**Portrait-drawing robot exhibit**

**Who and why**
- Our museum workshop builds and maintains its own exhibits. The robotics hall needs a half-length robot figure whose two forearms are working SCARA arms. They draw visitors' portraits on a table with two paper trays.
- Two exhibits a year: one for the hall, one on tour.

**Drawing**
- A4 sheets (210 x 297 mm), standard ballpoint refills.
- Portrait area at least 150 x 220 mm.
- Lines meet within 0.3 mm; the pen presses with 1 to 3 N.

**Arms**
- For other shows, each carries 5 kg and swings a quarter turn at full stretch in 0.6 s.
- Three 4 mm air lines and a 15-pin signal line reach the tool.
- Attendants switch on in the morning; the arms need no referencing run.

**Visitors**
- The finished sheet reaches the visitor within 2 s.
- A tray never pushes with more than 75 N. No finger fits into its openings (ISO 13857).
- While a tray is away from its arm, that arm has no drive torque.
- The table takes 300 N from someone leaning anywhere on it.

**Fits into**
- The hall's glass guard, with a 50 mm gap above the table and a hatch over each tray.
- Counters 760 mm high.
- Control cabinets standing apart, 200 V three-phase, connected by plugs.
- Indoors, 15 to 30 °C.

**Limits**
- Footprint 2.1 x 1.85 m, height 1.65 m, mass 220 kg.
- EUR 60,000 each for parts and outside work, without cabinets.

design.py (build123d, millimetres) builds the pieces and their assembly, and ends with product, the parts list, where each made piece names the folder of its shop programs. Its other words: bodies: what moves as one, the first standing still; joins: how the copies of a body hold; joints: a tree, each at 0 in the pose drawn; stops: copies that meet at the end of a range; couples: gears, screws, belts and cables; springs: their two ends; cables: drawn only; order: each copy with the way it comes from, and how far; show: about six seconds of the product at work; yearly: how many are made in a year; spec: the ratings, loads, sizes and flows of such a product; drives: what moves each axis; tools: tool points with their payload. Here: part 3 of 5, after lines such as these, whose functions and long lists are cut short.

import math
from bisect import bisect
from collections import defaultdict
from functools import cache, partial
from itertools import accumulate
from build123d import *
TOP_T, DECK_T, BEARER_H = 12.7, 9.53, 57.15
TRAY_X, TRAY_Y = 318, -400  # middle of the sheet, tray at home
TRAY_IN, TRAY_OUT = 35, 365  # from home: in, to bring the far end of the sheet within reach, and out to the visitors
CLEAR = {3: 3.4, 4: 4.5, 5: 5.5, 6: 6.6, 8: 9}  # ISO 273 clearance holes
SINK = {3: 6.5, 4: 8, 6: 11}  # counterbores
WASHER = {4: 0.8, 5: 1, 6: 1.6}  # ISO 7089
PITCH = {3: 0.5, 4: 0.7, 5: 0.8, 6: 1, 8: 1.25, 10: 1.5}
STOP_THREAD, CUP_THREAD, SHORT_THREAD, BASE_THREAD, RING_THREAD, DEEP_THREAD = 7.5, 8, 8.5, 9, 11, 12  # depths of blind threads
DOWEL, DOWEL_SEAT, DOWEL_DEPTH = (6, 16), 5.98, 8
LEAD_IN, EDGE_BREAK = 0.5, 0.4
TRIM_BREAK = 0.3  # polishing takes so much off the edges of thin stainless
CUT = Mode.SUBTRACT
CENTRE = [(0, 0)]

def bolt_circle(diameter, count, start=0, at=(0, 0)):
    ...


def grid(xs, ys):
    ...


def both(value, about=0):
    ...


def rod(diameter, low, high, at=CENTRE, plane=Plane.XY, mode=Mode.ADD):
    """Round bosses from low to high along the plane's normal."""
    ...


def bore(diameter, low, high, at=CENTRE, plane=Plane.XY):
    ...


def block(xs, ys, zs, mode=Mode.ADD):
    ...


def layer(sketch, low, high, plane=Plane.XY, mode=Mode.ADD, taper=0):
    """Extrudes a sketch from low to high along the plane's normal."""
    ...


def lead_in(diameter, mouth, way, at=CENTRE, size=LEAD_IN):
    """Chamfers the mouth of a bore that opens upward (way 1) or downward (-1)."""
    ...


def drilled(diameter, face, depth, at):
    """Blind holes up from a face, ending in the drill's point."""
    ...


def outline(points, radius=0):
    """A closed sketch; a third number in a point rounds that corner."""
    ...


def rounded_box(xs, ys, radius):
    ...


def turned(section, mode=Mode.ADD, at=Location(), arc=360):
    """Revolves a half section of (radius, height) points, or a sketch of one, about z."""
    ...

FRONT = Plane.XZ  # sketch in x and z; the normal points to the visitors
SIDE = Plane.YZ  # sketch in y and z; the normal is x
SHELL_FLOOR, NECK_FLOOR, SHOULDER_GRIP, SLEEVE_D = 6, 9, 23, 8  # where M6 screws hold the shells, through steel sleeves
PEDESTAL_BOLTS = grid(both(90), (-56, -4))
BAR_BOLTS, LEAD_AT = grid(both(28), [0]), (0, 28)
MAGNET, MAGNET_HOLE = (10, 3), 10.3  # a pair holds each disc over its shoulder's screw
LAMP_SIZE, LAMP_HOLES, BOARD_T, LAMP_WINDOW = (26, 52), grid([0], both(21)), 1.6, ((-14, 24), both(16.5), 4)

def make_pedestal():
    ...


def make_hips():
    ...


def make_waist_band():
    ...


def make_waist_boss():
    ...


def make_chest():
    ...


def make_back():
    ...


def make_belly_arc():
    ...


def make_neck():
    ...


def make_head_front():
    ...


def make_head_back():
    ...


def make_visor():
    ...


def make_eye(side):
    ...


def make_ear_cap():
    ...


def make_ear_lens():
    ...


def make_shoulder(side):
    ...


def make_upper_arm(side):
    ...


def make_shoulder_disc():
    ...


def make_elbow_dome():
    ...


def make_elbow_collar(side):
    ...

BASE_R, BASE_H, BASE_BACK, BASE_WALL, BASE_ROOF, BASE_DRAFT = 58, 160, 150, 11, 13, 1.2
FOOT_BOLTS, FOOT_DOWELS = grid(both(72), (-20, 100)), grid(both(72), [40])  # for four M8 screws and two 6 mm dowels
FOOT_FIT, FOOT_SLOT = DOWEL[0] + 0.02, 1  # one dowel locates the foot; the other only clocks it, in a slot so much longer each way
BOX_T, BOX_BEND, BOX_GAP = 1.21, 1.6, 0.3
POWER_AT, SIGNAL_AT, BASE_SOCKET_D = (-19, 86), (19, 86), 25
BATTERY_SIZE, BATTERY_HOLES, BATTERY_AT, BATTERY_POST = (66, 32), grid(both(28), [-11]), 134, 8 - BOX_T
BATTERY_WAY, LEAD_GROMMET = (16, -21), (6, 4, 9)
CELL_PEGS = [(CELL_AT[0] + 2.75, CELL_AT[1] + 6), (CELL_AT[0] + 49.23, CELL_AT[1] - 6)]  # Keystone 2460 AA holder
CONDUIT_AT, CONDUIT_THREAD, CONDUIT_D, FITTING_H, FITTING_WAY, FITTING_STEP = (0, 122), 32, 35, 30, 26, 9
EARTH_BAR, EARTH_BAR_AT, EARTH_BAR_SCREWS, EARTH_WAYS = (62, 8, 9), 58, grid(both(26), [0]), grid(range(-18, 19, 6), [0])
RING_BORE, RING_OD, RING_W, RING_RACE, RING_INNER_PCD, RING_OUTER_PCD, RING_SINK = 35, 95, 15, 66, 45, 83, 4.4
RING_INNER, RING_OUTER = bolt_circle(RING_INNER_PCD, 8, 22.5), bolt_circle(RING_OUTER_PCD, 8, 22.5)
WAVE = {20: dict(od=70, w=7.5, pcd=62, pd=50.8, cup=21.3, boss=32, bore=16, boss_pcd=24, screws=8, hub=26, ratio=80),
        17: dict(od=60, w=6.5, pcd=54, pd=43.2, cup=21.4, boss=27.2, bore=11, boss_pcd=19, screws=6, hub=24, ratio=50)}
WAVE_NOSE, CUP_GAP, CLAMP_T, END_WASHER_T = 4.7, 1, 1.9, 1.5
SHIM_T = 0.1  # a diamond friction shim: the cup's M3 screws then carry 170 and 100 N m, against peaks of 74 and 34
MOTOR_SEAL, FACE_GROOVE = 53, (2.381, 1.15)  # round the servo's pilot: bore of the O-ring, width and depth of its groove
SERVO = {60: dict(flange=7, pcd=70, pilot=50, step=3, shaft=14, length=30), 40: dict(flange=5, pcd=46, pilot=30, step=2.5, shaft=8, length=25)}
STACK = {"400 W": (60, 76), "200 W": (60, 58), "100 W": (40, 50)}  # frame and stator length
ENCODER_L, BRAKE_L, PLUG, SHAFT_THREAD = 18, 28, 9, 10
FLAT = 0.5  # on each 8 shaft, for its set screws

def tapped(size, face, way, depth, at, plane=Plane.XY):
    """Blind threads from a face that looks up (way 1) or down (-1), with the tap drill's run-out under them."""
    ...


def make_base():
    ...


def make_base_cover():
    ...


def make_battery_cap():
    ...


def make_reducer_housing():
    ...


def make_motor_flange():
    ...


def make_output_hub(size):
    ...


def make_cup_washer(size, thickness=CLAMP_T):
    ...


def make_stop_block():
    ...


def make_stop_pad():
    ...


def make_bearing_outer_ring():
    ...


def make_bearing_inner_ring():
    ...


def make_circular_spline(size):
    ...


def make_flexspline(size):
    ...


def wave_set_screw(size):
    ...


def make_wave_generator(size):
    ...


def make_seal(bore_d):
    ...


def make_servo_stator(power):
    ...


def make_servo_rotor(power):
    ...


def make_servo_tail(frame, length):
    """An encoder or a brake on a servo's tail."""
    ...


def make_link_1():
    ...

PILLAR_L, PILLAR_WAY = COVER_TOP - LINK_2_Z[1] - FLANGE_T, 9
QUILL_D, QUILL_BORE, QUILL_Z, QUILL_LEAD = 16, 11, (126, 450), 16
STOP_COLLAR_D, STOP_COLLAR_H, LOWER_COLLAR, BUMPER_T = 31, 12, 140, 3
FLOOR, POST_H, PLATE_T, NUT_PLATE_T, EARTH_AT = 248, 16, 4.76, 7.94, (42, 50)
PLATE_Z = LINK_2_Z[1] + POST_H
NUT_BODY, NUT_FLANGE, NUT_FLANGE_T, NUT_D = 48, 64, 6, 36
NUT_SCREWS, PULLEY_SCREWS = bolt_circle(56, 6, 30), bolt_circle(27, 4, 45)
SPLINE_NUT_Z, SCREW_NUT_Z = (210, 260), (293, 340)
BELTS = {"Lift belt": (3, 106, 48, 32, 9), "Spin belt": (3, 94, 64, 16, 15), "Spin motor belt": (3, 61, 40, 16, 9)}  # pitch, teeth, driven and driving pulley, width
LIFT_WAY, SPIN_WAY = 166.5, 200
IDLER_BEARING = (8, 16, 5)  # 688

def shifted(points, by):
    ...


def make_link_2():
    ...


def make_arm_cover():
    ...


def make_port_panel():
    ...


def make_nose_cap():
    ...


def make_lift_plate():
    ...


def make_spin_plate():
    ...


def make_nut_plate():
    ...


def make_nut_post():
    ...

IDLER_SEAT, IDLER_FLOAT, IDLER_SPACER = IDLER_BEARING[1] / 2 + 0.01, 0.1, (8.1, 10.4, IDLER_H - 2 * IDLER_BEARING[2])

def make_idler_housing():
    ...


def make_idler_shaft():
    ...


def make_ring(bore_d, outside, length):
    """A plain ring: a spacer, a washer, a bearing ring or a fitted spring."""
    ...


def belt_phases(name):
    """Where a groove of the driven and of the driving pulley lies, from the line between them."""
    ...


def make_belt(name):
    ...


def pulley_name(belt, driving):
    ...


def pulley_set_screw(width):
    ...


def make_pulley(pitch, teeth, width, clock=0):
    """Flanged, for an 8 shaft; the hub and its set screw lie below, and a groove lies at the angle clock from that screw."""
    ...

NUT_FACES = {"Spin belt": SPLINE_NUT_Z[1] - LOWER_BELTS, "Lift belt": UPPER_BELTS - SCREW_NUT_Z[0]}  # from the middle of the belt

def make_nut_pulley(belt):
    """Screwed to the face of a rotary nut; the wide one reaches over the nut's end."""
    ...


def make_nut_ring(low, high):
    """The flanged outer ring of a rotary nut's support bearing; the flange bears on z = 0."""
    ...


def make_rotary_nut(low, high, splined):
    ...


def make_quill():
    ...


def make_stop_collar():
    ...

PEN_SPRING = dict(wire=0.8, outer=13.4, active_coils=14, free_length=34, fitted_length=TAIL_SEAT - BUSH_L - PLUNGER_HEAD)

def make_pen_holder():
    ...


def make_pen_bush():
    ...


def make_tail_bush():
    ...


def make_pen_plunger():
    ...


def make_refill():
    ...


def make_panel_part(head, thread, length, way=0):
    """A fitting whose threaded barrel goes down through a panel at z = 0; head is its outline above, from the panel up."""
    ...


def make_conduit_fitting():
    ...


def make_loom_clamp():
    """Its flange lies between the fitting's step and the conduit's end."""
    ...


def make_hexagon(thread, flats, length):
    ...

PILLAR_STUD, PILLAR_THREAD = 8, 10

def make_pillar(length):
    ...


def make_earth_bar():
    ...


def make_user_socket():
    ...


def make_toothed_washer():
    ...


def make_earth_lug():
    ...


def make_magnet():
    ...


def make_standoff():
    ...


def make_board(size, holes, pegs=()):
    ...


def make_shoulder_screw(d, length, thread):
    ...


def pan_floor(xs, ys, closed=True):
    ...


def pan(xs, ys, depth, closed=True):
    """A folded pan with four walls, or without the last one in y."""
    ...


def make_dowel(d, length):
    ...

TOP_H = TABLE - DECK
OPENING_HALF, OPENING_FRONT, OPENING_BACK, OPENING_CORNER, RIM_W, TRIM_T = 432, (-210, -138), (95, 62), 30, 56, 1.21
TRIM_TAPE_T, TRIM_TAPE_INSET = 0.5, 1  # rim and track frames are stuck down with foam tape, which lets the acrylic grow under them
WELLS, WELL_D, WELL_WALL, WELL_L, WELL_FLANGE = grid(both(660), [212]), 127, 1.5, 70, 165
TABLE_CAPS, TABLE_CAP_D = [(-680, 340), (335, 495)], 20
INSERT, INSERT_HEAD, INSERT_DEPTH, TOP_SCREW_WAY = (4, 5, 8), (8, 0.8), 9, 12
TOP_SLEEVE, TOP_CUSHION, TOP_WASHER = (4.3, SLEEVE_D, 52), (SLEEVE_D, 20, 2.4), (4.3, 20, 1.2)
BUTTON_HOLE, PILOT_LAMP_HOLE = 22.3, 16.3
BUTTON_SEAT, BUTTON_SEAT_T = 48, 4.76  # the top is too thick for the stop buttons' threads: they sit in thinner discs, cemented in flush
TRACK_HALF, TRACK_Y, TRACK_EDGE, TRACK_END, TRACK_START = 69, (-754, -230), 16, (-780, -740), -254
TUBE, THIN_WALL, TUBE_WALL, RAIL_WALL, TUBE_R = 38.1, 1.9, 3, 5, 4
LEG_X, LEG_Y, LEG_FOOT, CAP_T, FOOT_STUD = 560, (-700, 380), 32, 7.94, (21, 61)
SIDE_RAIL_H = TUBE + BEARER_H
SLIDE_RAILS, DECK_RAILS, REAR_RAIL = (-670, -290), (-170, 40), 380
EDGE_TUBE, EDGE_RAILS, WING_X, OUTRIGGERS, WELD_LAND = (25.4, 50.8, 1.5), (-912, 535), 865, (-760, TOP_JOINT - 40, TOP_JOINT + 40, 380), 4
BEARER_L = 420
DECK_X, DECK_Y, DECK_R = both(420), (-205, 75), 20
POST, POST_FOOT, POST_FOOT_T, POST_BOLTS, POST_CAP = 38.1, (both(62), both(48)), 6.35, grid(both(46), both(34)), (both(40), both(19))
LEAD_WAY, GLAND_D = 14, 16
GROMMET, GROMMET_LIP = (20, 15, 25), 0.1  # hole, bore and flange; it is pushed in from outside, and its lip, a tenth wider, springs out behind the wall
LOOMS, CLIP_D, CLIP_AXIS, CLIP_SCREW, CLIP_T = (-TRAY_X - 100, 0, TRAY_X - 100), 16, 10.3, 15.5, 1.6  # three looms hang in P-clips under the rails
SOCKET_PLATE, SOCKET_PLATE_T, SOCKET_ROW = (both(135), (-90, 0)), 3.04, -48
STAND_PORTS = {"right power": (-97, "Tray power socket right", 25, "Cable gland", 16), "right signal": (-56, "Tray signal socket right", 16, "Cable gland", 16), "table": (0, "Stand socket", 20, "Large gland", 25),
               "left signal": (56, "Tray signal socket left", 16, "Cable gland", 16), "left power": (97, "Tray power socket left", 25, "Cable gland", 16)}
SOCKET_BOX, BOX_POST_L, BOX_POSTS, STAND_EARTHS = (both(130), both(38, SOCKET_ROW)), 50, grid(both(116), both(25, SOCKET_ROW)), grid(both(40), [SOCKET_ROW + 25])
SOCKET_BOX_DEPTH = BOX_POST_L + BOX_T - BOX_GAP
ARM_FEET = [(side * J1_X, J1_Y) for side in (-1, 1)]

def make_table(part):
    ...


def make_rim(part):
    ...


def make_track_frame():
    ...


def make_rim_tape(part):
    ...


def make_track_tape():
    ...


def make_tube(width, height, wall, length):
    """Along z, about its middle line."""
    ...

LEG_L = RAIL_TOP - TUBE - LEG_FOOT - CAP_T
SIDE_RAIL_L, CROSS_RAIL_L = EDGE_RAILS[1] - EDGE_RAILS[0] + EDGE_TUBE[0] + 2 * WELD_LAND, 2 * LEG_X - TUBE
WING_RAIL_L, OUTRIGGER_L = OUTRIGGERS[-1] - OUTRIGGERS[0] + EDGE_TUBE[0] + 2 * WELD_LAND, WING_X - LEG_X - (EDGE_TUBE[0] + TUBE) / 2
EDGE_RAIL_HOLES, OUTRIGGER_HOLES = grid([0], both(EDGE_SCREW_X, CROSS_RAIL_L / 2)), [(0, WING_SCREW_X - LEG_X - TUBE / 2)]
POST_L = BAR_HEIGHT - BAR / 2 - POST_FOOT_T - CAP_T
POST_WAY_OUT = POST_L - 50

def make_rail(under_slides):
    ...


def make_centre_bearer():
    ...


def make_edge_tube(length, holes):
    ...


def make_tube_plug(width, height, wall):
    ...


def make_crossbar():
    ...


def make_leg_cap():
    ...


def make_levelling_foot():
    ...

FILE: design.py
def make_clip():
    with BuildPart() as clip:
        rod(2 * CLIP_AXIS - 0.02, -6, 6, [(0, CLIP_AXIS)], FRONT)
        block((0, CLIP_SCREW + 6), both(6), (0, CLIP_T))
        bore(CLIP_D, -6, 6, [(0, CLIP_AXIS)], FRONT)
        bore(5.3, 0, CLIP_T, [(CLIP_SCREW, 0)])
    return clip.part


def make_grommet(sizes, wall):
    hole, way, flange = (d / 2 for d in sizes)
    lip = GROMMET_LIP * hole
    with BuildPart() as grommet:
        turned([(way, 2), (flange, 2), (flange, 0), (hole, 0), (hole, -wall), (hole + lip, -wall), (hole - lip, -wall - 3), (way, -wall - 3)])
    return grommet.part


DECK_BOLTS, DECK_DOWELS = ([p for foot in ARM_FEET for p in shifted(holes, foot)] for holes in (FOOT_BOLTS, FOOT_DOWELS))
DECK_HOLES = [(8, DECK_BOLTS), (DOWEL_SEAT, DECK_DOWELS), (6, PEDESTAL_BOLTS + POST_BOLTS), (GLAND_D, CENTRE)]


def make_deck():
    with BuildPart() as deck:
        layer(rounded_box(DECK_X, DECK_Y, DECK_R), -DECK_T, 0)
        chamfer(deck.faces().filter_by(Axis.Z).edges(), EDGE_BREAK)
        for diameter, at in DECK_HOLES:
            bore(diameter, -DECK_T, 0, at)
            lead_in(diameter, -DECK_T, -1, at, EDGE_BREAK)
    return deck.part


def make_post_foot():
    with BuildPart() as foot:
        layer(rounded_box(*POST_FOOT, 10), 0, POST_FOOT_T)
        bore(CLEAR[6], 0, POST_FOOT_T, POST_BOLTS)
        bore(LEAD_WAY, 0, POST_FOOT_T)
    return foot.part


def make_post():
    with BuildPart() as post:
        add(make_tube(POST, POST, TUBE_WALL, POST_L))
        bore(GROMMET[0], -POST, 0, [(0, POST_WAY_OUT)], FRONT)  # the lamp leads leave here
    return post.part


def make_post_cap():
    with BuildPart() as cap:
        layer(rounded_box(POST_CAP[0], both(POST / 2 + 2), 4), 0, CAP_T)
        bore(6, 0, CAP_T, BAR_BOLTS)
    return cap.part


def make_socket_plate():
    with BuildPart() as plate:
        layer(rounded_box(*SOCKET_PLATE, 2), 0, SOCKET_PLATE_T)
        for x, _, thread, _, _ in STAND_PORTS.values():
            bore(thread + 0.4, 0, SOCKET_PLATE_T, [(x, SOCKET_ROW)])
        bore(4, 0, SOCKET_PLATE_T, BOX_POSTS + STAND_EARTHS)
    return plate.part


SOCKET_BOX_HOLES = [(thread + 0.4, [(x, SOCKET_ROW)]) for x, _, _, _, thread in STAND_PORTS.values()] + [(CLEAR[4], BOX_POSTS)]


def make_socket_box():
    (xs, ys), (across, along) = SOCKET_BOX, pan_floor(*SOCKET_BOX)
    with BuildPart() as box:
        pan(xs, ys, SOCKET_BOX_DEPTH)
        with BuildSketch(mode=Mode.PRIVATE) as broken:  # the walls' cut edges at the corners
            with Locations(*grid(xs, along), *grid(across, ys)):
                RegularPolygon(TRIM_BREAK, 4)
        layer(broken.sketch, 0, SOCKET_BOX_DEPTH, mode=CUT)
        for diameter, at in SOCKET_BOX_HOLES:
            bore(diameter, 0, BOX_T, at)
    return box.part


# ---------------------------------------------------------------- Tray and its slide
FRAME_SIZE, FRAME_RAIL, FRAME_T, FRAME_LUG = (225, 300), 14, 7.94, (18, 8)
FRAME_HOLE_X, FRAME_HOLE_Y, FRAME_END_Y = FRAME_SIZE[0] / 2 - 5, 105, (FRAME_SIZE[1] - FRAME_RAIL) / 2
FRAME_HOLES = grid(both(FRAME_HOLE_X), (-FRAME_HOLE_Y, 0, FRAME_HOLE_Y)) + grid(both(45), [FRAME_END_Y])
PIVOT_Y, PIVOT_SCREW, SHOULDER_HEAD = FRAME_SIZE[1] / 2 - 4, (4, 12, 7), (7, 3)  # shoulder screws: diameter, length, M3 thread
# The frame swings right over and lies on the track behind its tray; the sheet is laid in from above, between four pins
SHEET_PIN, SHEET_PIN_SEAT, SHEET_PLAY = (3, 6), 2.98, 2
# The hinge holds the frame's metal clear of the sheet; strips of foam press it, and two pairs of magnets on the tray hold the frame shut with 7 N
FRAME_GAP, FRAME_TAPE, CATCHES = 1.5, (6, 195, 2), grid(both(50), [-FRAME_END_Y])
# With the tray out and the frame shut, a magnet in the frame lies over a reed switch in the top's underside
FRAME_MAGNET, FRAME_SWITCH = ((FRAME_RAIL - FRAME_SIZE[0]) / 2, -85), (6, 20)
FRAME_SWITCHES = grid(both(TRAY_X, FRAME_MAGNET[0]), [TRAY_Y - TRAY_OUT + FRAME_MAGNET[1]])
TRAY_GAP, SKID_T = 3.15, 7.94  # the dark skid under the plate leaves no gap for a finger, and bears on the top when someone leans on the tray
TRAY_Z, TRAY_T, TRAY_HALF, TRAY_LENGTH = TOP_H + TRAY_GAP + SKID_T, 4.76, 125, (-163, 160)
SKID_SCREWS = grid(both(108), (-125, 15, 125))
PAPER, PAPER_T = (210, 297), 0.2  # ISO 216 A4
PAPER_BACK = PIVOT_Y - 7
SHEET_PINS = grid(both((PAPER[0] + SHEET_PIN[0]) / 2 + SHEET_PLAY), [-138]) + grid(both(70), [PAPER_BACK + SHEET_PIN[0] / 2])
PAPER_Z = TRAY_Z + TRAY_T
SIDE_BAR, SIDE_BAR_Y = 9.525, (-150, 156)
SIDE_BAR_X, SIDE_BAR_SCREWS = FRAME_SIZE[0] / 2 + 0.5 + SIDE_BAR / 2, (-138, 0, 132)
FRAME_Z = PAPER_T + FRAME_GAP
PIVOT_Z = FRAME_Z + FRAME_T / 2
FRAME_TIP = (PIVOT_Y + FRAME_SIZE[1] / 2 - EDGE_BREAK, FRAME_T / 2)  # the edge on which it lies open: ahead of the hinge, and above it
FRAME_SWING = round(180 + math.degrees(math.asin((PAPER_Z + PIVOT_Z - TOP_H - TRIM_TAPE_T - TRIM_T) / math.hypot(*FRAME_TIP)) - math.atan2(*FRAME_TIP[::-1])), 2)
TRACK_SLOT, STRIP_T = 3.2, 9.53  # no finger enters the slots, even when the top's float and growth open them to 3.8 (ISO 13857)
COVER_HALF = TRACK_HALF - TRACK_SLOT
CARRIAGE_Y, CARRIAGE_L, BLADE_T, BLADE_BEND, BLADE_FLANGE = -327, 60, 1.5, 3, 20
BLADE_PLAY = 0.6  # to the strip, which belongs to the slide; the rest of the slot lies toward the top, which floats
BLADE_IN = COVER_HALF + BLADE_PLAY
BLADE_OUT = BLADE_IN + BLADE_T
BLADE_SCREWS, BLADE_BOLTS = grid([55], both(22)), grid((-22, 0, 22), [42])
END_T, END_GAP = 14, 6
OVERTRAVEL, SWITCH_PAST = 10, 3  # beyond each working position: to the buffer, and to the end switch; the tray stops in 4.5
TRAY_RANGE = (-TRAY_IN - OVERTRAVEL, TRAY_OUT + OVERTRAVEL)
END_REAR, END_FRONT = CARRIAGE_Y + CARRIAGE_L / 2 - TRAY_RANGE[0] + END_GAP, CARRIAGE_Y - CARRIAGE_L / 2 - TRAY_RANGE[1] - END_GAP  # their inner faces
# Rail, end blocks and motor stand sit in grooves of the bed, which take the thrust; a dowel sets each block across
BED_GROOVE, GROOVE_PLAY, SLIDE_DOWEL, END_DOWEL, END_DOWEL_DEPTH = 1.5, 0.04, (DOWEL[0], 14), -24, 7
GUIDE_PLAY = 0.25  # the rail is set true to the ball screw before its screws are tightened
END_H, END_FEET, STRIP_SCREW_X = TOP_H - STRIP_T, (-55, 10, 60), both(55)
SCREW_X, SCREW_Z, SCREW_D, SCREW_LEAD, JOURNAL = 40, 18, 12, 10, 8
END_BUFFER_AT = (-18, 42)
# The servo's two cables run in clips under the stand and come up through glands ahead of the front end block, which parts them from the carriage
SLIDE_WAYS, WAY_GROMMET, WAY_WEB, WAY_SINK = grid((-30, -50), [24]), (10, 7, 14), 3, 16
BED_GLANDS, BED_GLAND_D = [(x, END_FRONT - END_T - 13) for x, _ in SLIDE_WAYS], 12
BED_EARTH = (-50, -350)
SUPPORT_PILOT, SUPPORT_FLANGE, SUPPORT_SCREWS = 28, 35, bolt_circle(35, 4, 45)
SUPPORTS = {"Fixed": (9, 13, (-END_T, 10)), "Floating": (7, 5, (-1, 6))}  # FK8 and FF10: flange, pilot, ends of the inner ring
BALL_NUT_D, BALL_NUT_L, BALL_NUT_FLANGE, BALL_NUT_SCREWS, LUG_L = 24, 40, (40, 30, 10), bolt_circle(32, 4, 45), 49
# The flush end switches look up through the bed at the nut's lug, beside the nut's flange; they are set with a feeler gauge
END_SWITCH_X, END_SWITCH_GAP = 23.5, 1
END_SWITCHES = grid([END_SWITCH_X], (CARRIAGE_Y + CARRIAGE_L / 2 + TRAY_IN + SWITCH_PAST, CARRIAGE_Y + CARRIAGE_L / 2 - LUG_L - TRAY_OUT - SWITCH_PAST))
END_SWITCH_THREAD, END_SWITCH_L = 26, 32
# A safety switch looks through the guard at the lug's side. It is closed only while the tray is under the arm, from 7 short of home to the rear end switch
INTERLOCK_AT, INTERLOCK_D, INTERLOCK_L, INTERLOCK_GAP = (CARRIAGE_Y + CARRIAGE_L / 2 - 7, SCREW_Z), 18, 45, 2
GUIDE_W, GUIDE_H, GUIDE_TOP, GUIDE_BLOCK, GUIDE_SCREWS, GUIDE_THREAD = 15, 15, 28, (34, 61.4), grid(both(13), both(13)), 5  # size 15 profile rail
GUIDE_Y = (END_FRONT + 2, END_REAR - 2)
GUIDE_HOLES = [(0, sum(GUIDE_Y) / 2 + 60 * (k - 3.5)) for k in range(8)]
SADDLE_Z, SADDLE_SINK, GUIDE_PAD, LUG_X, LUG_FOOT = (36, 48), 6, 18, (19, 59), 2
GUIDE_SEAT = GUIDE_TOP - BED_GROOVE
COUPLING_Y, COUPLING = END_FRONT - END_T - 21, (26, 36)
SLIP_TORQUE, SCREW_EFFICIENCY = 0.12, 0.9  # N m: the coupling slips before the tray pushes with 75 N
TRAY_FORCE = round(2000 * math.pi * SLIP_TORQUE * SCREW_EFFICIENCY / SCREW_LEAD)
STAND_T, STAND_HALF, STAND_H = 10, 68, 38
SUPPORT_SEAT, STAND_SEAT, BALL_NUT_SEAT = SUPPORT_PILOT + 0.03, SERVO[40]["pilot"] + 0.03, BALL_NUT_D + 0.1
STAND_Y = COUPLING_Y - COUPLING[1] - 2  # the motor stand's inner face
BED_HALF, BED_Y, BED_BOLT_X = 74, (STAND_Y - STAND_T - 5, END_REAR + END_T + 5), both(64)
GUARD_Z, GUARD_SCREWS = (0.5 - DECK_T, TOP_H - TOP_T - 1), grid(both(240, sum(BED_Y) / 2) + (sum(BED_Y) / 2,), [-DECK_T / 2])  # guards keep fingers from screw and coupling
BED_BOLTS, BED_BOLT_WAY, SERVO_NOTCH = grid(BED_BOLT_X, SLIDE_RAILS), 6.5, 44  # wide holes let each slide be set true to its track
# A pan closes in the servo and its plugs, up to the top's underside
MOTOR_COVER, MOTOR_COVER_Z = (both(BED_HALF + TRIM_T + BOX_T), (STAND_Y - 85, STAND_Y + 35)), (-DECK_T - 7, GUARD_Z[1])
MOTOR_COVER_SCREWS = grid((STAND_Y + 5, STAND_Y + 27), [-DECK_T / 2])
SLIDE_RAIL_HOLES = [(0, CROSS_RAIL_L / 2 + x + u) for x in both(TRAY_X) for u in BED_BOLT_X]
BED_SEATS = {END_REAR + END_T / 2: END_T, END_FRONT - END_T / 2: END_T, STAND_Y - STAND_T / 2: STAND_T}  # middle and width
BED_FEET, BED_DOWELS = grid(END_FEET, BED_SEATS), grid([END_DOWEL], BED_SEATS)
STRIP_SCREWS = grid(STRIP_SCREW_X, (END_REAR + END_T / 2, END_FRONT - END_T / 2))
TRAY_SCREWS = [(side * x, y + CARRIAGE_Y - TRAY_Y) for side in (-1, 1) for x, y in BLADE_SCREWS]
CSK_D = 6.8  # ISO 10642 M3


def countersunk(at, face):
    bore(CLEAR[3], face - 20, face, at)
    lead_in(CLEAR[3], face, 1, at, (CSK_D - CLEAR[3]) / 2)


def tray_plan():
    front, back = TRAY_LENGTH
    return outline([(-TRAY_HALF, front), (-14, front, 1), (-12, front + 9), (12, front + 9), (14, front, 1), (TRAY_HALF, front), (TRAY_HALF, back), (-TRAY_HALF, back)], 3)

def make_tray_plate():
    with BuildPart() as plate:
        layer(tray_plan(), 0, TRAY_T)
        chamfer(plate.faces().filter_by(Axis.Z).edges(), EDGE_BREAK)
        countersunk(TRAY_SCREWS, TRAY_T)
        bore(3, 0, TRAY_T, grid(both(SIDE_BAR_X), SIDE_BAR_SCREWS) + SKID_SCREWS)
        bore(SHEET_PIN_SEAT, 0, TRAY_T, SHEET_PINS)
        bore(MAGNET_HOLE, 0, TRAY_T, CATCHES)
    return plate.part


def make_tray_skid():
    """Underside up."""
    with BuildPart() as skid:
        layer(tray_plan(), 0, SKID_T)
        layer(rounded_box(both(BLADE_OUT + 2), both(CARRIAGE_L / 2 + 2, CARRIAGE_Y - TRAY_Y), 4), 0, SKID_T, mode=CUT)
        countersunk(SKID_SCREWS, SKID_T)
    return skid.part


def make_blade():
    """Carries the tray through a slot of the track."""
    tip, under = BLADE_OUT - BLADE_FLANGE, TRAY_Z - BLADE_T
    with BuildPart() as blade:
        layer(outline([(BLADE_IN, SADDLE_Z[0]), (BLADE_OUT, SADDLE_Z[0]), (BLADE_OUT, TRAY_Z, BLADE_BEND + BLADE_T), (tip, TRAY_Z), (tip, under), (BLADE_IN, under, BLADE_BEND)]), *both(CARRIAGE_L / 2), FRONT)
        bore(CLEAR[4], BLADE_IN, BLADE_OUT, BLADE_BOLTS, SIDE)
        bore(3, under, TRAY_Z, BLADE_SCREWS)
    return blade.part


def make_thread_strip():
    """Welded under a blade's flange and tapped with it, for the tray's screws."""
    top = TRAY_Z - BLADE_T
    with BuildPart() as strip:
        block((BLADE_OUT - BLADE_FLANGE, BLADE_IN - BLADE_BEND - 1), both(CARRIAGE_L / 2), (top - BLADE_T, top))
        bore(3, top - BLADE_T, top, BLADE_SCREWS)
    return strip.part


def make_side_bar():
    with BuildPart() as bar:
        block(both(SIDE_BAR / 2), SIDE_BAR_Y, (0, SIDE_BAR))
        bore(CLEAR[3], 0, SIDE_BAR, grid([0], SIDE_BAR_SCREWS))
        bore(PIVOT_SCREW[0], -SIDE_BAR, SIDE_BAR, [(PIVOT_Y, PIVOT_Z)], SIDE)
    return bar.part


def frame_outlines():
    """The frame's outside, with the lug by which it is lifted, and its window."""
    x, y = FRAME_SIZE[0] / 2, FRAME_SIZE[1] / 2
    lug, out = FRAME_LUG[0] / 2, FRAME_LUG[1]
    return (outline([(-x, -y, 8), (-lug, -y, 3.5), (-lug, -y - out, 4), (lug, -y - out, 4), (lug, -y, 3.5), (x, -y, 8), (x, y, 1), (-x, y, 1)]),
            rounded_box(both(x - FRAME_RAIL), both(y - FRAME_RAIL), 5))


def make_paper_frame():
    outside, window = frame_outlines()
    with BuildPart() as frame:
        layer(outside, 0, FRAME_T)
        layer(window, 0, FRAME_T, mode=CUT)
        chamfer(frame.faces().filter_by(Axis.Z).edges(), EDGE_BREAK)
        bore(3, 0, FRAME_T, FRAME_HOLES)
        drilled(MAGNET_HOLE, 0, MAGNET[1], [FRAME_MAGNET, *CATCHES])
        for side in (-1, 1):
            tapped(3, side * FRAME_SIZE[0] / 2, side, SHORT_THREAD, [(PIVOT_Y, FRAME_T / 2)], SIDE)
    return frame.part


def make_frame_tape():
    width, length, thick = FRAME_TAPE
    with BuildPart() as tape:
        block(both(width / 2), both(length / 2), (-thick, 0))
    return tape.part


def make_paper():
    with BuildPart() as paper:
        block(both(PAPER[0] / 2), (PAPER_BACK - PAPER[1], PAPER_BACK), (0, PAPER_T))
    return paper.part


def make_track_strip():
    with BuildPart() as strip:
        layer(rounded_box(both(COVER_HALF), (END_FRONT - END_T, END_REAR + END_T), 1), 0, STRIP_T)
        countersunk(STRIP_SCREWS, STRIP_T)
    return strip.part


def bed_grooves():
    across = [(both(BED_HALF + 8), both((width + GROOVE_PLAY) / 2, y)) for y, width in BED_SEATS.items()]
    return [*across, (both((GUIDE_W + GUIDE_PLAY) / 2), (END_FRONT - END_T / 2, END_REAR + END_T / 2))]


def bed_plan():
    (front, back), (left, right), seat = BED_Y, both(SERVO_NOTCH / 2, SCREW_X), STAND_Y - STAND_T
    return outline([(-BED_HALF, front), (left, front), (left, seat, 2), (right, seat, 2), (right, front), (BED_HALF, front), (BED_HALF, back), (-BED_HALF, back)], 1)


def make_slide_bed():
    with BuildPart() as bed:
        layer(bed_plan(), -DECK_T, 0)
        chamfer(bed.faces().filter_by(Axis.Z).edges(), EDGE_BREAK)
        for xs, ys in bed_grooves():
            block(xs, ys, (-BED_GROOVE, 0), CUT)
        for diameter, at in ((4, GUIDE_HOLES), (CLEAR[4], BED_FEET), (DOWEL_SEAT, BED_DOWELS), (5, BED_BOLTS), (8, END_SWITCHES), (BED_GLAND_D, BED_GLANDS), (4, [BED_EARTH])):
            bore(diameter, -DECK_T, 0, at)
        for side in (-1, 1):
            tapped(3, side * BED_HALF, side, SHORT_THREAD, GUARD_SCREWS + MOTOR_COVER_SCREWS, SIDE)
    return bed.part


def make_motor_cover():
    low, top = MOTOR_COVER_Z
    with BuildPart() as cover:
        pan(*MOTOR_COVER, top - low, closed=False)
        bore(CLEAR[3], *MOTOR_COVER[0], shifted(MOTOR_COVER_SCREWS, (0, -low)), SIDE)
    return cover.part


def make_slide_guard(with_switch):
    with BuildPart() as guard:
        layer(rounded_box(BED_Y, GUARD_Z, 2), 0, TRIM_T)
        chamfer(guard.faces().filter_by(Axis.Z).edges(), TRIM_BREAK)
        bore(CLEAR[3], 0, TRIM_T, GUARD_SCREWS + MOTOR_COVER_SCREWS)
        if with_switch:
            bore(INTERLOCK_D + 0.4, 0, TRIM_T, [INTERLOCK_AT])
    return guard.part


def block_foot():
    """Screws and dowel of a block that stands across the bed."""
    tapped(4, -BED_GROOVE, -1, DEEP_THREAD, grid(END_FEET, [0]))
    bore(FOOT_FIT, -BED_GROOVE, END_DOWEL_DEPTH - BED_GROOVE, [(END_DOWEL, 0)])


def make_end_block():
    """Along y, about its middle; both ends of a slide take the same block."""
    half, axis = END_T / 2, (SCREW_X, SCREW_Z)
    with BuildPart() as end:
        block(both(COVER_HALF), both(half), (-BED_GROOVE, END_H))
        bore(SUPPORT_SEAT, -half, half, [axis], FRONT)
        bore(3, -half, half, shifted(SUPPORT_SCREWS, axis), FRONT)
        bore(4, -half, half, [END_BUFFER_AT], FRONT)
        block_foot()
        tapped(3, END_H, 1, SHORT_THREAD, grid(STRIP_SCREW_X, [0]))
    return end.part


def make_motor_stand():
    half, axis = STAND_T / 2, (SCREW_X, SCREW_Z)
    with BuildPart() as stand:
        block(both(STAND_HALF), both(half), (-BED_GROOVE, STAND_H))
        bore(STAND_SEAT, -half, half, [axis], FRONT)
        bore(4, -half, half, shifted(STAND_MOTOR_SCREWS, axis), FRONT)
        bore(WAY_GROMMET[0], -half, half, SLIDE_WAYS, FRONT)
        bore(WAY_SINK, WAY_WEB / 2, half, SLIDE_WAYS, FRONT)
        bore(WAY_SINK, -half, -WAY_WEB / 2, SLIDE_WAYS, FRONT)
        block_foot()
    return stand.part


STAND_MOTOR_TURN = -20
STAND_MOTOR_SCREWS = bolt_circle(SERVO[40]["pcd"], 2, 45 + STAND_MOTOR_TURN)


def make_carriage():
    half, axis = CARRIAGE_L / 2, (SCREW_X, SCREW_Z)
    with BuildPart() as carriage:
        block(both(BLADE_IN), both(half), SADDLE_Z)
        block((-GUIDE_PAD, LUG_X[0]), (half - LUG_L, half), (GUIDE_SEAT, SADDLE_Z[0]))
        block(LUG_X, (half - LUG_L, half), (LUG_FOOT, SADDLE_Z[0]))
        bore(BALL_NUT_SEAT, -half, half, [axis], FRONT)
        tapped(4, LUG_L - half, 1, DEEP_THREAD, shifted(BALL_NUT_SCREWS, axis), FRONT)
        bore(CLEAR[4], GUIDE_SEAT, SADDLE_Z[1], GUIDE_SCREWS)
        bore(SINK[4], SADDLE_Z[1] - SADDLE_SINK, SADDLE_Z[1], GUIDE_SCREWS)
        for side in (-1, 1):
            tapped(4, side * BLADE_IN, side, RING_THREAD, BLADE_BOLTS, SIDE)
    return carriage.part


def guide_section(play):
    w, neck = GUIDE_W / 2 + play, GUIDE_W / 2 - 2 + play
    right = [(w, 0), (w, 5), (neck, 7), (neck, 9.5), (w, 11.5), (w, GUIDE_H + play)]
    return outline(right + [(-x, z) for x, z in right[::-1]])


def make_guide_rail():
    with BuildPart() as rail:
        layer(guide_section(0), -GUIDE_Y[1], -GUIDE_Y[0], FRONT)
        bore(CLEAR[4], 0, GUIDE_H, GUIDE_HOLES)
        bore(7.5, GUIDE_H - 5.3, GUIDE_H, GUIDE_HOLES)
    return rail.part


def make_guide_block():
    with BuildPart() as guide:
        block(both(GUIDE_BLOCK[0] / 2), both(GUIDE_BLOCK[1] / 2), (4.3, GUIDE_TOP))
        layer(guide_section(0.03), -40, 40, FRONT, CUT)
        bore(4, GUIDE_TOP - GUIDE_THREAD, GUIDE_TOP, GUIDE_SCREWS)
    return guide.part


SCREW_ENDS = (-END_REAR - END_T - 8, -END_REAR - END_T + 1, -END_FRONT, -COUPLING_Y + 11)  # toward the visitors
LOCK_THREAD = (END_T - END_FRONT + 9, END_T - END_FRONT + 17)


def make_ball_screw():
    a, b, c, d = SCREW_ENDS
    r = JOURNAL / 2
    with BuildPart() as screw:  # the ball groove is left plain; the rear journal is k6
        turned([(0, a), (r - LEAD_IN, a), (r + 0.005, a + LEAD_IN), (r + 0.005, b), (SCREW_D / 2, b), (SCREW_D / 2, c), (r, c), (r, d - LEAD_IN), (r - LEAD_IN, d), (0, d)])
        block(both(r), (r - FLAT, r), (d - 10, d), CUT)
    return screw.part


def make_ball_nut():
    across, flats, thick = BALL_NUT_FLANGE
    with BuildPart() as nut:
        rod(across, 0, thick)
        block(both(across), both(flats / 2), (0, thick), Mode.INTERSECT)
        rod(BALL_NUT_D, thick - BALL_NUT_L, 0)
        bore(SCREW_D + 0.06, -BALL_NUT_L, thick)
        bore(CLEAR[4], 0, thick, BALL_NUT_SCREWS)
    return nut.part


def support_race(kind, play):
    low, high = SUPPORTS[kind][2]
    middle = (low + high) / 2
    return [(6.5 + play, middle - 2), (8.5 + play, middle), (6.5 + play, middle + 2)]


def make_support_housing(kind):
    flange, pilot, _ = SUPPORTS[kind]
    with BuildPart() as housing:
        layer(rounded_box(both(SUPPORT_FLANGE / 2), both(SUPPORT_FLANGE / 2), 4), 0, flange)
        rod(SUPPORT_PILOT, -pilot, 0)
        turned([(0, -pilot), (6.53, -pilot), *support_race(kind, 0.03), (6.53, flange), (0, flange)], CUT)
        bore(CLEAR[3], 0, flange, SUPPORT_SCREWS)
    return housing.part


def make_support_ring(kind):
    low, high = SUPPORTS[kind][2]
    with BuildPart() as ring:
        turned([(JOURNAL / 2, low), (6.5, low), *support_race(kind, 0), (6.5, high), (JOURNAL / 2, high)])
    return ring.part


COUPLING_SCREWS = grid([0], (6, COUPLING[1] - 6))


def make_coupling():
    with BuildPart() as coupling:
        add(make_ring(JOURNAL, *COUPLING))
        bore(3, 0, COUPLING[0], COUPLING_SCREWS, FRONT)
    return coupling.part


def make_end_buffer():
    with BuildPart() as buffer:
        turned([(0, -8), (2, -8), (2, 0), (5.5, 0), (4.5, END_GAP), (0, END_GAP)])
    return buffer.part


def make_end_switch():
    with BuildPart() as switch:
        rod(8, -END_SWITCH_THREAD, 0)
        rod(6, -END_SWITCH_L, -END_SWITCH_THREAD)
    return switch.part


def make_interlock_switch():
    with BuildPart() as switch:
        rod(INTERLOCK_D, 0, INTERLOCK_L)
    return switch.part


def make_frame_switch():
    with BuildPart() as switch:
        rod(FRAME_SWITCH[0], -FRAME_SWITCH[1], 0)
    return switch.part


def make_insert():
    thread, outside, length = INSERT
    with BuildPart() as insert:
        rod(outside, -length, 0)
        rod(INSERT_HEAD[0], 0, INSERT_HEAD[1])
        bore(thread, -length, INSERT_HEAD[1])
    return insert.part


# ---------------------------------------------------------------- List of pieces
WHITE, ORANGE, PALE, OCHRE = "#f2f0ea paint", "#e8590f paint", "#c9c6b8 paint", "#d9951c paint"
ALU, STEEL, STAINLESS, SHELL = "aluminium 6061-T6", "mild steel S235", "stainless steel 304", "PETG"
SIDES = {"left": -1, "right": 1}
makers, pieces = {}, {}


def made(name, maker, material, finish, **more):
    makers[name] = maker
    pieces[name] = {"folder": name.lower().replace(" ", "_"), "material": material, "finish": finish, **more}


def bought(name, maker, sold_as, grams=None, finish=None, **more):
    makers[name] = maker
    pieces[name] = {"bought": sold_as, **({"grams": grams} if grams else {}), **({"finish": finish} if finish else {}), **more}


def threads(d, at, low, high, plane=Plane.XY, male=False, pitch=None):
    ends = [[list(plane.from_local_coords((x, y, z))) for z in (low, high)] for x, y in at]
    return [{"male": male, "d": d, "pitch": pitch or PITCH[d], "from": a, "to": b} for a, b in ends]


NUTS = {(10, 1): (14, 3), (12, 1): (14, 2), (16, 1): (19, 2.5), (16, 1.5): (19, 3), (18, 1): (24, 4), (20, 1.5): (24, 3), (22, 1): (25, 3), (22, 1.5): (27, 3), (25, 1.5): (30, 4), (32, 1.5): (40, 6)}  # flats and height
nut_of = {"Conduit fitting": f"Panel nut M{CONDUIT_THREAD}x1.5"}
for (d, pitch), (flats, high) in NUTS.items():
    bought(f"Panel nut M{d}x{pitch}", partial(make_hexagon, d, flats, high), f"thin panel nut M{d}x{pitch}", round(0.007 * high * (flats**2 - 0.9 * d**2), 1), "nickel", threads=threads(d, CENTRE, 0, high, pitch=pitch))


def panel_part(name, sold_as, grams, finish, head, d, pitch, length, way=0):
    bought(name, partial(make_panel_part, head, d, length, way), sold_as, grams, finish, threads=threads(d, CENTRE, 0, -length, male=True, pitch=pitch))
    nut_of[name] = f"Panel nut M{d}x{pitch}"


# Figure
made("Pedestal", make_pedestal, SHELL, WHITE)
made("Hips", make_hips, SHELL, WHITE)
made("Waist band", make_waist_band, SHELL, ORANGE)
made("Waist boss", make_waist_boss, SHELL, ORANGE)
made("Chest", make_chest, SHELL, WHITE)
made("Back", make_back, SHELL, WHITE)
made("Belly arc", make_belly_arc, SHELL, ORANGE)
made("Neck", make_neck, SHELL, WHITE)
made("Head front", make_head_front, SHELL, WHITE)
made("Head back", make_head_back, SHELL, WHITE)
made("Visor", make_visor, SHELL, "black paint")
made("Ear cap", make_ear_cap, SHELL, ORANGE)
made("Ear lens", make_ear_lens, "acrylic", "#3a46c8 plastic")
made("Shoulder disc", make_shoulder_disc, SHELL, ORANGE)
made("Elbow dome", make_elbow_dome, SHELL, ORANGE)
for hand, side in SIDES.items():
    made(f"Eye {hand}", partial(make_eye, side), SHELL, "#ff3c14 plastic")
    made(f"Shoulder {hand}", partial(make_shoulder, side), SHELL, WHITE)
    made(f"Upper arm {hand}", partial(make_upper_arm, side), SHELL, WHITE)
    made(f"Elbow collar {hand}", partial(make_elbow_collar, side), SHELL, ORANGE)
made("Lamp board", partial(make_board, LAMP_SIZE, LAMP_HOLES), "FR4", "white")
made("Post foot", make_post_foot, STEEL, "dark grey paint")
made("Post", make_post, STEEL, "dark grey paint")
made("Post cap", make_post_cap, STEEL, "dark grey paint")
made("Crossbar", make_crossbar, ALU, "aluminium")
bought("Magnet", make_magnet, "MAGNET 10x3")
bought("Grommet", partial(make_grommet, GROMMET, TUBE_WALL), "push-in rubber grommet for a 20 mm hole, 15 mm bore, 3 mm panel", 2.2, "black rubber", material="rubber", flexible=True)

# Arms
made("Base", make_base, "aluminium A356", PALE, threads=threads(CONDUIT_THREAD, [CONDUIT_AT], BASE_H, BASE_H - BASE_ROOF, pitch=1.5))
made("Base cover", make_base_cover, "steel DC01", PALE)
made("Battery board", partial(make_board, BATTERY_SIZE, BATTERY_HOLES, CELL_PEGS), "FR4", "green")
made("Battery cap", make_battery_cap, SHELL, PALE)
bought("Lead grommet", partial(make_grommet, LEAD_GROMMET, BOX_T), "push-in rubber grommet for a 6 mm hole, 4 mm bore, 1.2 mm panel", 0.2, "black rubber", material="rubber", flexible=True)
made("Reducer housing", make_reducer_housing, ALU, PALE)
made("Motor flange", make_motor_flange, ALU, "aluminium")
made("Stop block", make_stop_block, ALU, "aluminium")
made("Link 1", make_link_1, ALU, PALE)
made("Link 2", make_link_2, ALU, PALE)
made("Arm cover", make_arm_cover, SHELL, PALE)
made("Nose cap", make_nose_cap, SHELL, PALE)
made("Port panel", make_port_panel, STEEL, "dark grey paint")
made("Lift plate", make_lift_plate, STEEL, "zinc steel")
made("Spin plate", make_spin_plate, STEEL, "zinc steel")
made("Nut plate", make_nut_plate, ALU, "aluminium")
made("Nut post", make_nut_post, "steel C45", "blackened steel")
made("Idler housing", make_idler_housing, ALU, "aluminium")
made("Idler shaft", make_idler_shaft, "steel C45", "blackened steel")
made("Idler spacer", partial(make_ring, *IDLER_SPACER), "steel C45", "blackened steel")
made("Stop collar", make_stop_collar, "stainless steel 303", "stainless steel")
made("Pen holder", make_pen_holder, "stainless steel 303", "stainless steel")
made("Pen bush", make_pen_bush, "phosphor bronze", "bronze")
made("Tail bush", make_tail_bush, "phosphor bronze", "bronze")
made("Pen plunger", make_pen_plunger, "stainless steel 303", "stainless steel")
made("Pen spring", partial(make_ring, PEN_SPRING["outer"] - 2 * PEN_SPRING["wire"], PEN_SPRING["outer"], PEN_SPRING["fitted_length"]), "spring steel", "steel")
bought("Refill", make_refill, "ballpoint refill ISO 12757 D1", 1.5, "brass")
for joint, size, (spline, cup, plug) in (("J1", 20, (130, 56, 84)), ("J2", 17, (75, 30, 50))):
    sold_as = f"strain wave reducer cup set size {size}, {WAVE[size]['ratio']}:1, input bored 14 with keyway"
    made(f"{joint} output hub", partial(make_output_hub, size), "steel C45", "blackened steel")
    made(f"{joint} cup washer", partial(make_cup_washer, size), STEEL, "blackened steel")
    bought(f"{joint} friction shim", partial(make_cup_washer, size, SHIM_T), f"diamond-coated friction shim {SHIM_T}, size {size}", 0.4, "nickel")
    bought(f"{joint} circular spline", partial(make_circular_spline, size), sold_as, spline, "steel")
    bought(f"{joint} flexspline", partial(make_flexspline, size), sold_as, cup, "steel")
    bought(f"{joint} wave generator", partial(make_wave_generator, size), sold_as, plug, "steel", threads=threads(3, [(0, wave_set_screw(size))], WAVE[size]["hub"] / 2, SERVO[60]["shaft"] / 2, SIDE))
for motor, power, extra, (stator, rotor, encoder) in (("J1", "400 W", "", (900, 300, 100)), ("J2", "200 W", "", (620, 210, 100)), ("Lift", "100 W", " and 24 V brake", (330, 90, 50)), ("Servo", "100 W", "", (330, 90, 50))):
    sold_as = f"AC servo motor 200 V {power}, 3000 rpm rated and 6000 at most, with shaft seal, absolute encoder{extra}"
    end_thread = {} if power == "100 W" else {"threads": threads(5, CENTRE, SERVO[60]["length"], SERVO[60]["length"] - SHAFT_THREAD)}
    bought(f"{motor} stator", partial(make_servo_stator, power), sold_as, stator, "black paint")
    bought(f"{motor} rotor", partial(make_servo_rotor, power), sold_as, rotor, "steel", **end_thread)
    bought(f"{motor} encoder", partial(make_servo_tail, STACK[power][0], ENCODER_L), sold_as, encoder, "#8c1c1c plastic")
    if extra:
        bought(f"{motor} brake", partial(make_servo_tail, STACK[power][0], BRAKE_L), sold_as, 200, "dark grey paint")
bought("Bearing outer ring", make_bearing_outer_ring, "bolted crossed roller bearing 35x95x15, sealed", 371, "steel")
bought("Bearing inner ring", make_bearing_inner_ring, "bolted crossed roller bearing 35x95x15, sealed", 249, "steel", threads=threads(4, RING_INNER, RING_W, 0))
bought("Flange seal", partial(make_seal, 69), "ORING 69x1.5", material="rubber NBR")
bought("Motor seal", partial(make_seal, MOTOR_SEAL), f"ORING {MOTOR_SEAL}x1.5", material="rubber NBR")
bought("End washer", partial(make_ring, 5.3, 20, END_WASHER_T), "mudguard washer M5, 20 x 1.5", 3.4, "zinc steel")
bought("Stop pad", make_stop_pad, "urethane pad 20 x 13 x 10, 60 Shore D", 3, "grey rubber", material="TPU")
bought("Earth lug", make_earth_lug, "bare ring terminal 1.5 mm2, M4", 1.2, "tin", material="copper")
bought("Toothed washer", make_toothed_washer, "toothed lock washer M4, DIN 6798 A", 0.15, "zinc steel", material="spring steel")
bought("Earth bar", make_earth_bar, "brass earth terminal bar, 7 ways for 0.5 to 4 mm2", 32, "brass", material="brass", threads=threads(4, EARTH_BAR_SCREWS, 0, EARTH_BAR[2]))
bought("Quill bumper", partial(make_ring, QUILL_D + 0.2, STOP_COLLAR_D - 1, BUMPER_T), "rubber washer 16 x 30 x 3", 2, "black rubber", material="rubber NBR")
bought("Dowel", partial(make_dowel, *DOWEL), "ISO2338 6x16")
bought("Slide dowel", partial(make_dowel, *SLIDE_DOWEL), "ISO2338 6x14")
bought("Washer M4", partial(make_ring, 4.3, 9, WASHER[4]), "ISO7089 M4")
bought("Washer M5", partial(make_ring, 5.3, 10, WASHER[5]), "ISO7089 M5")
bought("Washer M6", partial(make_ring, 6.4, 12, WASHER[6]), "ISO7089 M6")
for length in (SHELL_FLOOR, NECK_FLOOR, SHOULDER_GRIP):  # they take the screws' squeeze off the shells
    bought(f"Sleeve {length}", partial(make_ring, 6.2, SLEEVE_D, length), f"steel spacer sleeve M6, {SLEEVE_D} x {length}", round(0.16 * length, 1), "zinc steel")
for name, length in (("Pillar", PILLAR_L), ("Spacer", POST_H), ("Box post", BOX_POST_L)):
    bought(name, partial(make_pillar, length), f"hexagon standoff male-female M4 x {length}", round(0.32 * length), "zinc steel",
           threads=threads(4, CENTRE, 0, -PILLAR_STUD, male=True) + threads(4, CENTRE, length, length - PILLAR_THREAD))
bought("Standoff", make_standoff, "STANDOFF M3x8")
bought("Idler bearing outer", partial(make_ring, 11, *IDLER_BEARING[1:]), "BEARING 688")
bought("Idler bearing inner", partial(make_ring, IDLER_BEARING[0], 10.6, IDLER_BEARING[2]), "BEARING 688")
# Quill and both rotary nuts are sold as one unit; the spline nut is listed beside it
SPLINE_NUT, SCREW_NUT = [z - FLOOR for z in SPLINE_NUT_Z], [z - PLATE_Z - NUT_PLATE_T for z in SCREW_NUT_Z]
ROTARY_SPLINE, ROTARY_SCREW = "rotary ball spline nut 16 with support bearing", f"ball screw spline 16 x {QUILL_LEAD}, hollow, with rotary nut"
bought("Spline nut ring", partial(make_nut_ring, -15, NUT_FLANGE_T), ROTARY_SPLINE, 190, "steel")
bought("Spline nut", partial(make_rotary_nut, *SPLINE_NUT, True), ROTARY_SPLINE, 290, "steel", threads=threads(3, PULLEY_SCREWS, SPLINE_NUT[1], SPLINE_NUT[1] - 10))
bought("Screw nut ring", partial(make_nut_ring, -NUT_PLATE_T, 16), ROTARY_SCREW, 210, "steel")
bought("Screw nut", partial(make_rotary_nut, *SCREW_NUT, False), ROTARY_SCREW, 330, "steel", threads=threads(3, PULLEY_SCREWS, SCREW_NUT[0], SCREW_NUT[0] + 10))
bought("Quill", make_quill, ROTARY_SCREW, 255, "#55555a steel")
IDLER_TURN = SPIN_WAY + belt_phases("Spin belt")[1]  # both of the idler's pulleys are set on its one flat
IDLER_CLOCK = 180 + belt_phases("Spin motor belt")[0] - IDLER_TURN
for name, (pitch, teeth, big, small, width) in BELTS.items():
    bought(name, partial(make_belt, name), f"timing belt HTD {pitch * teeth}-{pitch}M-{width}", round(0.0006 * pitch**2 * teeth * width, 1), "black rubber", material="rubber CR")
    for driving, count in enumerate((big, small)):
        on_nut = not driving and name in NUT_FACES
        screw = {} if on_nut else {"threads": threads(3, [(0, pulley_set_screw(width))], 8, 4, SIDE)}
        maker = partial(make_nut_pulley, name) if on_nut else partial(make_pulley, pitch, count, width, 0 if driving else IDLER_CLOCK)
        bought(pulley_name(name, driving), maker, f"timing pulley HTD {pitch}M, {count} teeth, for a {width} mm belt", round(0.00022 * width * (pitch * count) ** 2), "aluminium", **screw)
bought("Loom clamp", make_loom_clamp, "slit multi-hole strain relief insert for an NW29 conduit fitting", 6, "black rubber", material="rubber")
bought("Conduit fitting", make_conduit_fitting, "corrugated conduit fitting NW29, M32x1.5", 35, "#f06a10 plastic", threads=threads(CONDUIT_THREAD, CENTRE, 0, -11, male=True, pitch=1.5))
bought("User socket", make_user_socket, "D-sub socket DE-15", 8, "#2238a0 plastic")
panel_part("Arm lamp", "LED signal lamp 16 mm, amber, 24 V 0.5 W", 12, "#ffa000 plastic", [(13.5, 0), (13.5, 6), (11.5, 7), (11.5, 13), (10, 18), (7, 21.5), (3, 23)], 16, 1, 16)
panel_part("Release button", "push button 12 mm, 24 V 2 A", 7, "nickel", [(7, 0), (7, 2), (6, 2), (6, 8), (4.5, 8), (4.5, 11)], 12, 1, 18)
panel_part("Air fitting", "push-in bulkhead fitting 4 mm, M10x1", 9, "#1c2248 plastic", [(7, 0), (7, 5), (6.5, 5), (6.5, 14), (4.5, 15), (4.5, 16.5), (5.5, 16.5), (5.5, 18)], 10, 1, 12, 4)
panel_part("Power socket", "circular connector M25, 14 pins and a leading earth pin, for 1.5 mm2, 250 V 10 A, keyed", 45, "nickel", [(16, 0), (16, 3), (13, 3), (13, 15)], BASE_SOCKET_D, 1.5, 12)
panel_part("Signal socket", "circular connector M25, 37 pins, 60 V 3 A, keyed", 45, "nickel", [(16, 0), (16, 3), (12.5, 3), (12.5, 13)], BASE_SOCKET_D, 1.5, 12)

# Table, stand and slides
FRAME_PAINT = "light grey paint"
made("Leg", partial(make_tube, TUBE, TUBE, TUBE_WALL, LEG_L), STEEL, FRAME_PAINT)
made("Leg cap", make_leg_cap, STEEL, FRAME_PAINT)
made("Side rail", partial(make_tube, TUBE, SIDE_RAIL_H, THIN_WALL, SIDE_RAIL_L), STEEL, FRAME_PAINT)
made("Slide rail", partial(make_rail, True), STEEL, FRAME_PAINT)
made("Deck rail", partial(make_rail, False), STEEL, FRAME_PAINT)
made("Cross rail", partial(make_tube, TUBE, TUBE, TUBE_WALL, CROSS_RAIL_L), STEEL, FRAME_PAINT)
made("Bearer", partial(make_tube, TUBE, BEARER_H, THIN_WALL, BEARER_L), STEEL, FRAME_PAINT)
made("Centre bearer", make_centre_bearer, STEEL, FRAME_PAINT)

made("Edge rail", partial(make_edge_tube, CROSS_RAIL_L, EDGE_RAIL_HOLES), STEEL, FRAME_PAINT)
made("Outrigger", partial(make_edge_tube, OUTRIGGER_L, OUTRIGGER_HOLES), STEEL, FRAME_PAINT)
made("Wing rail", partial(make_tube, *EDGE_TUBE, WING_RAIL_L), STEEL, FRAME_PAINT)
made("Deck", make_deck, STEEL, FRAME_PAINT)
made("Socket plate", make_socket_plate, STEEL, FRAME_PAINT)
made("Socket box", make_socket_box, STAINLESS, "stainless steel")
made("Table front", partial(make_table, "front"), "acrylic", "#ebe7dc plastic")
made("Table back", partial(make_table, "back"), "acrylic", "#ebe7dc plastic")
made("Button seat", partial(make_ring, BUTTON_HOLE, BUTTON_SEAT, BUTTON_SEAT_T), "acrylic", "#ebe7dc plastic")
made("Rim", partial(make_rim, "front"), STAINLESS, "stainless steel")
made("Rim back", partial(make_rim, "back"), STAINLESS, "stainless steel")
made("Track frame", make_track_frame, STAINLESS, "stainless steel")
made("Well flange", partial(make_ring, WELL_D - 2 * WELL_WALL, WELL_FLANGE, TRIM_T), STAINLESS, "stainless steel")
made("Well tube", partial(make_ring, WELL_D - 2 * WELL_WALL, WELL_D, WELL_L), STAINLESS, "stainless steel")
made("Slide bed", make_slide_bed, ALU, "aluminium")
made("Slide guard", partial(make_slide_guard, False), STAINLESS, "stainless steel")
made("Switch guard", partial(make_slide_guard, True), STAINLESS, "stainless steel")
made("Motor cover", make_motor_cover, STAINLESS, "stainless steel")
made("End block", make_end_block, ALU, "aluminium")
made("Motor stand", make_motor_stand, ALU, "aluminium")
made("Carriage", make_carriage, ALU, "aluminium")
made("Blade", make_blade, STAINLESS, "stainless steel")
made("Thread strip", make_thread_strip, STAINLESS, "stainless steel")
made("Track strip", make_track_strip, "aluminium 5052-H32", "#4a4843 paint")
made("Tray skid", make_tray_skid, "acetal (POM)", "#2c2a28 plastic")
made("Tray plate", make_tray_plate, "aluminium 5052-H32", "aluminium")
made("Side bar", make_side_bar, ALU, "aluminium")
made("Paper frame", make_paper_frame, ALU, OCHRE)
bought("Paper", make_paper, "drawing paper A4, 160 g", 10, "white", material="card", prop=True)
bought("Pivot screw", partial(make_shoulder_screw, *PIVOT_SCREW), "hexagon socket shoulder screw 4 x 12, M3, stainless", 2.4, "stainless steel", threads=threads(3, CENTRE, -PIVOT_SCREW[1], -sum(PIVOT_SCREW[1:]), male=True))
bought("Sheet pin", partial(make_dowel, *SHEET_PIN), "ISO2338 3x6")
for name, maker, grams in (("Rim tape", partial(make_rim_tape, "front"), 29), ("Rim back tape", partial(make_rim_tape, "back"), 30), ("Track tape", make_track_tape, 9)):
    bought(name, maker, f"double-sided acrylic foam tape 0.5 thick, cut from the roll as {name.lower()}", grams, "#8c8c8c plastic", material="foam")
bought("Frame tape", make_frame_tape, "self-adhesive soft polyurethane foam tape 6 x 2, 195 long", 0.2, "#3c3c3c plastic", material="foam")
bought("Frame switch", make_frame_switch, "flush reed switch 6 x 20, closes within 25 mm of its magnet, 24 V 0.1 A", 2, "white plastic")
bought("Insert", make_insert, "flanged brass heat-set insert M4 x 8, flange 8 x 0.8", 0.7, "brass", material="brass", threads=threads(INSERT[0], CENTRE, INSERT_HEAD[1], -INSERT[2]))
bought("Top sleeve", partial(make_ring, *TOP_SLEEVE), "steel spacer sleeve M4, 8 x 52", 14.6, "zinc steel")
bought("Top cushion", partial(make_ring, *TOP_CUSHION), "rubber washer 8 x 20 x 2.4, 40 Shore A", 0.8, "black rubber", material="rubber EPDM")
bought("Top washer", partial(make_ring, *TOP_WASHER), "mudguard washer M4, 20 x 1.2", 2.8, "zinc steel")
bought("Table cap", partial(make_panel_part, [(17, 0), (16, 1.5), (6, 1.5), (6, 4), (4, 5.5)], TABLE_CAP_D, 10), "blanking cap for a 20 mm hole, 34 across, chromed", 14, "chrome")
bought("Levelling foot", make_levelling_foot, "levelling foot with M8 x 40 stud and 40 base, for 200 kg", 35, "zinc steel", threads=threads(8, CENTRE, *FOOT_STUD, male=True))
bought("Tube plug", partial(make_tube_plug, TUBE, SIDE_RAIL_H, THIN_WALL), "ribbed end plug for rectangular tube 95 x 38", 15, "grey plastic", material="LDPE")
bought("Wing plug", partial(make_tube_plug, *EDGE_TUBE), "ribbed end plug for rectangular tube 2 x 1 inch", 6, "grey plastic", material="LDPE")
bought("Bearer plug", partial(make_tube_plug, TUBE, BEARER_H, THIN_WALL), "ribbed end plug for rectangular tube 57 x 38", 9, "grey plastic", material="LDPE")
bought("Nut M8", partial(make_hexagon, 8, 13, 6.8), "ISO4032 M8")
bought("Lock nut", partial(make_hexagon, 8, 13, 4), "ISO4035 M8x1")
bought("P-clip", make_clip, "rubber-lined P-clip for a 16 mm bundle and an M5 screw", 9, "zinc steel")
panel_part("Cable gland", "cable gland M16x1.5, 5 to 10 mm", 8, "grey plastic", [(10.5, 0), (10.5, 3.5), (7.6, 3.5), (7.6, 5.5), (10.6, 5.5), (10.6, 19), (7.6, 25)], GLAND_D, 1.5, 8, 10)
panel_part("Small gland", "cable gland M12x1.5, 3 to 6.5 mm", 5, "grey plastic", [(8, 0), (8, 3), (6, 3), (6, 5), (8, 5), (8, 15), (5.5, 19)], BED_GLAND_D, 1.5, 8, 6.5)
panel_part("Large gland", "cable gland M25x1.5 with multi-hole insert, to 17 mm", 18, "grey plastic", [(16, 0), (16, 4), (12, 4), (12, 7), (16, 7), (16, 22), (12, 28)], 25, 1.5, 8, 17)
panel_part("Stand socket", "circular connector M20, 26 pins, 60 V 5 A, keyed", 30, "nickel", [(13, 0), (13, 3), (10.5, 3), (10.5, 13)], 20, 1.5, 12)
for hand, code in zip(SIDES, "AB"):
    panel_part(f"Tray power socket {hand}", f"circular connector M25, 3 pins and a leading earth pin, for 1.5 mm2, 400 V 16 A, key {code}", 40, "nickel", [(16, 0), (16, 3), (11.5, 3), (11.5, 17)], 25, 1.5, 12)
    panel_part(f"Tray signal socket {hand}", f"circular connector M16, 14 pins, 60 V 3 A, key {code}", 18, "nickel", [(10, 0), (10, 2), (8, 2), (8, 10)], 16, 1.5, 12)
bought("Guide rail", make_guide_rail, "profile rail size 15 with block", 700, "steel")
bought("Guide block", make_guide_block, "profile rail size 15 with block", 180, "steel", threads=threads(4, GUIDE_SCREWS, GUIDE_TOP, GUIDE_TOP - GUIDE_THREAD))
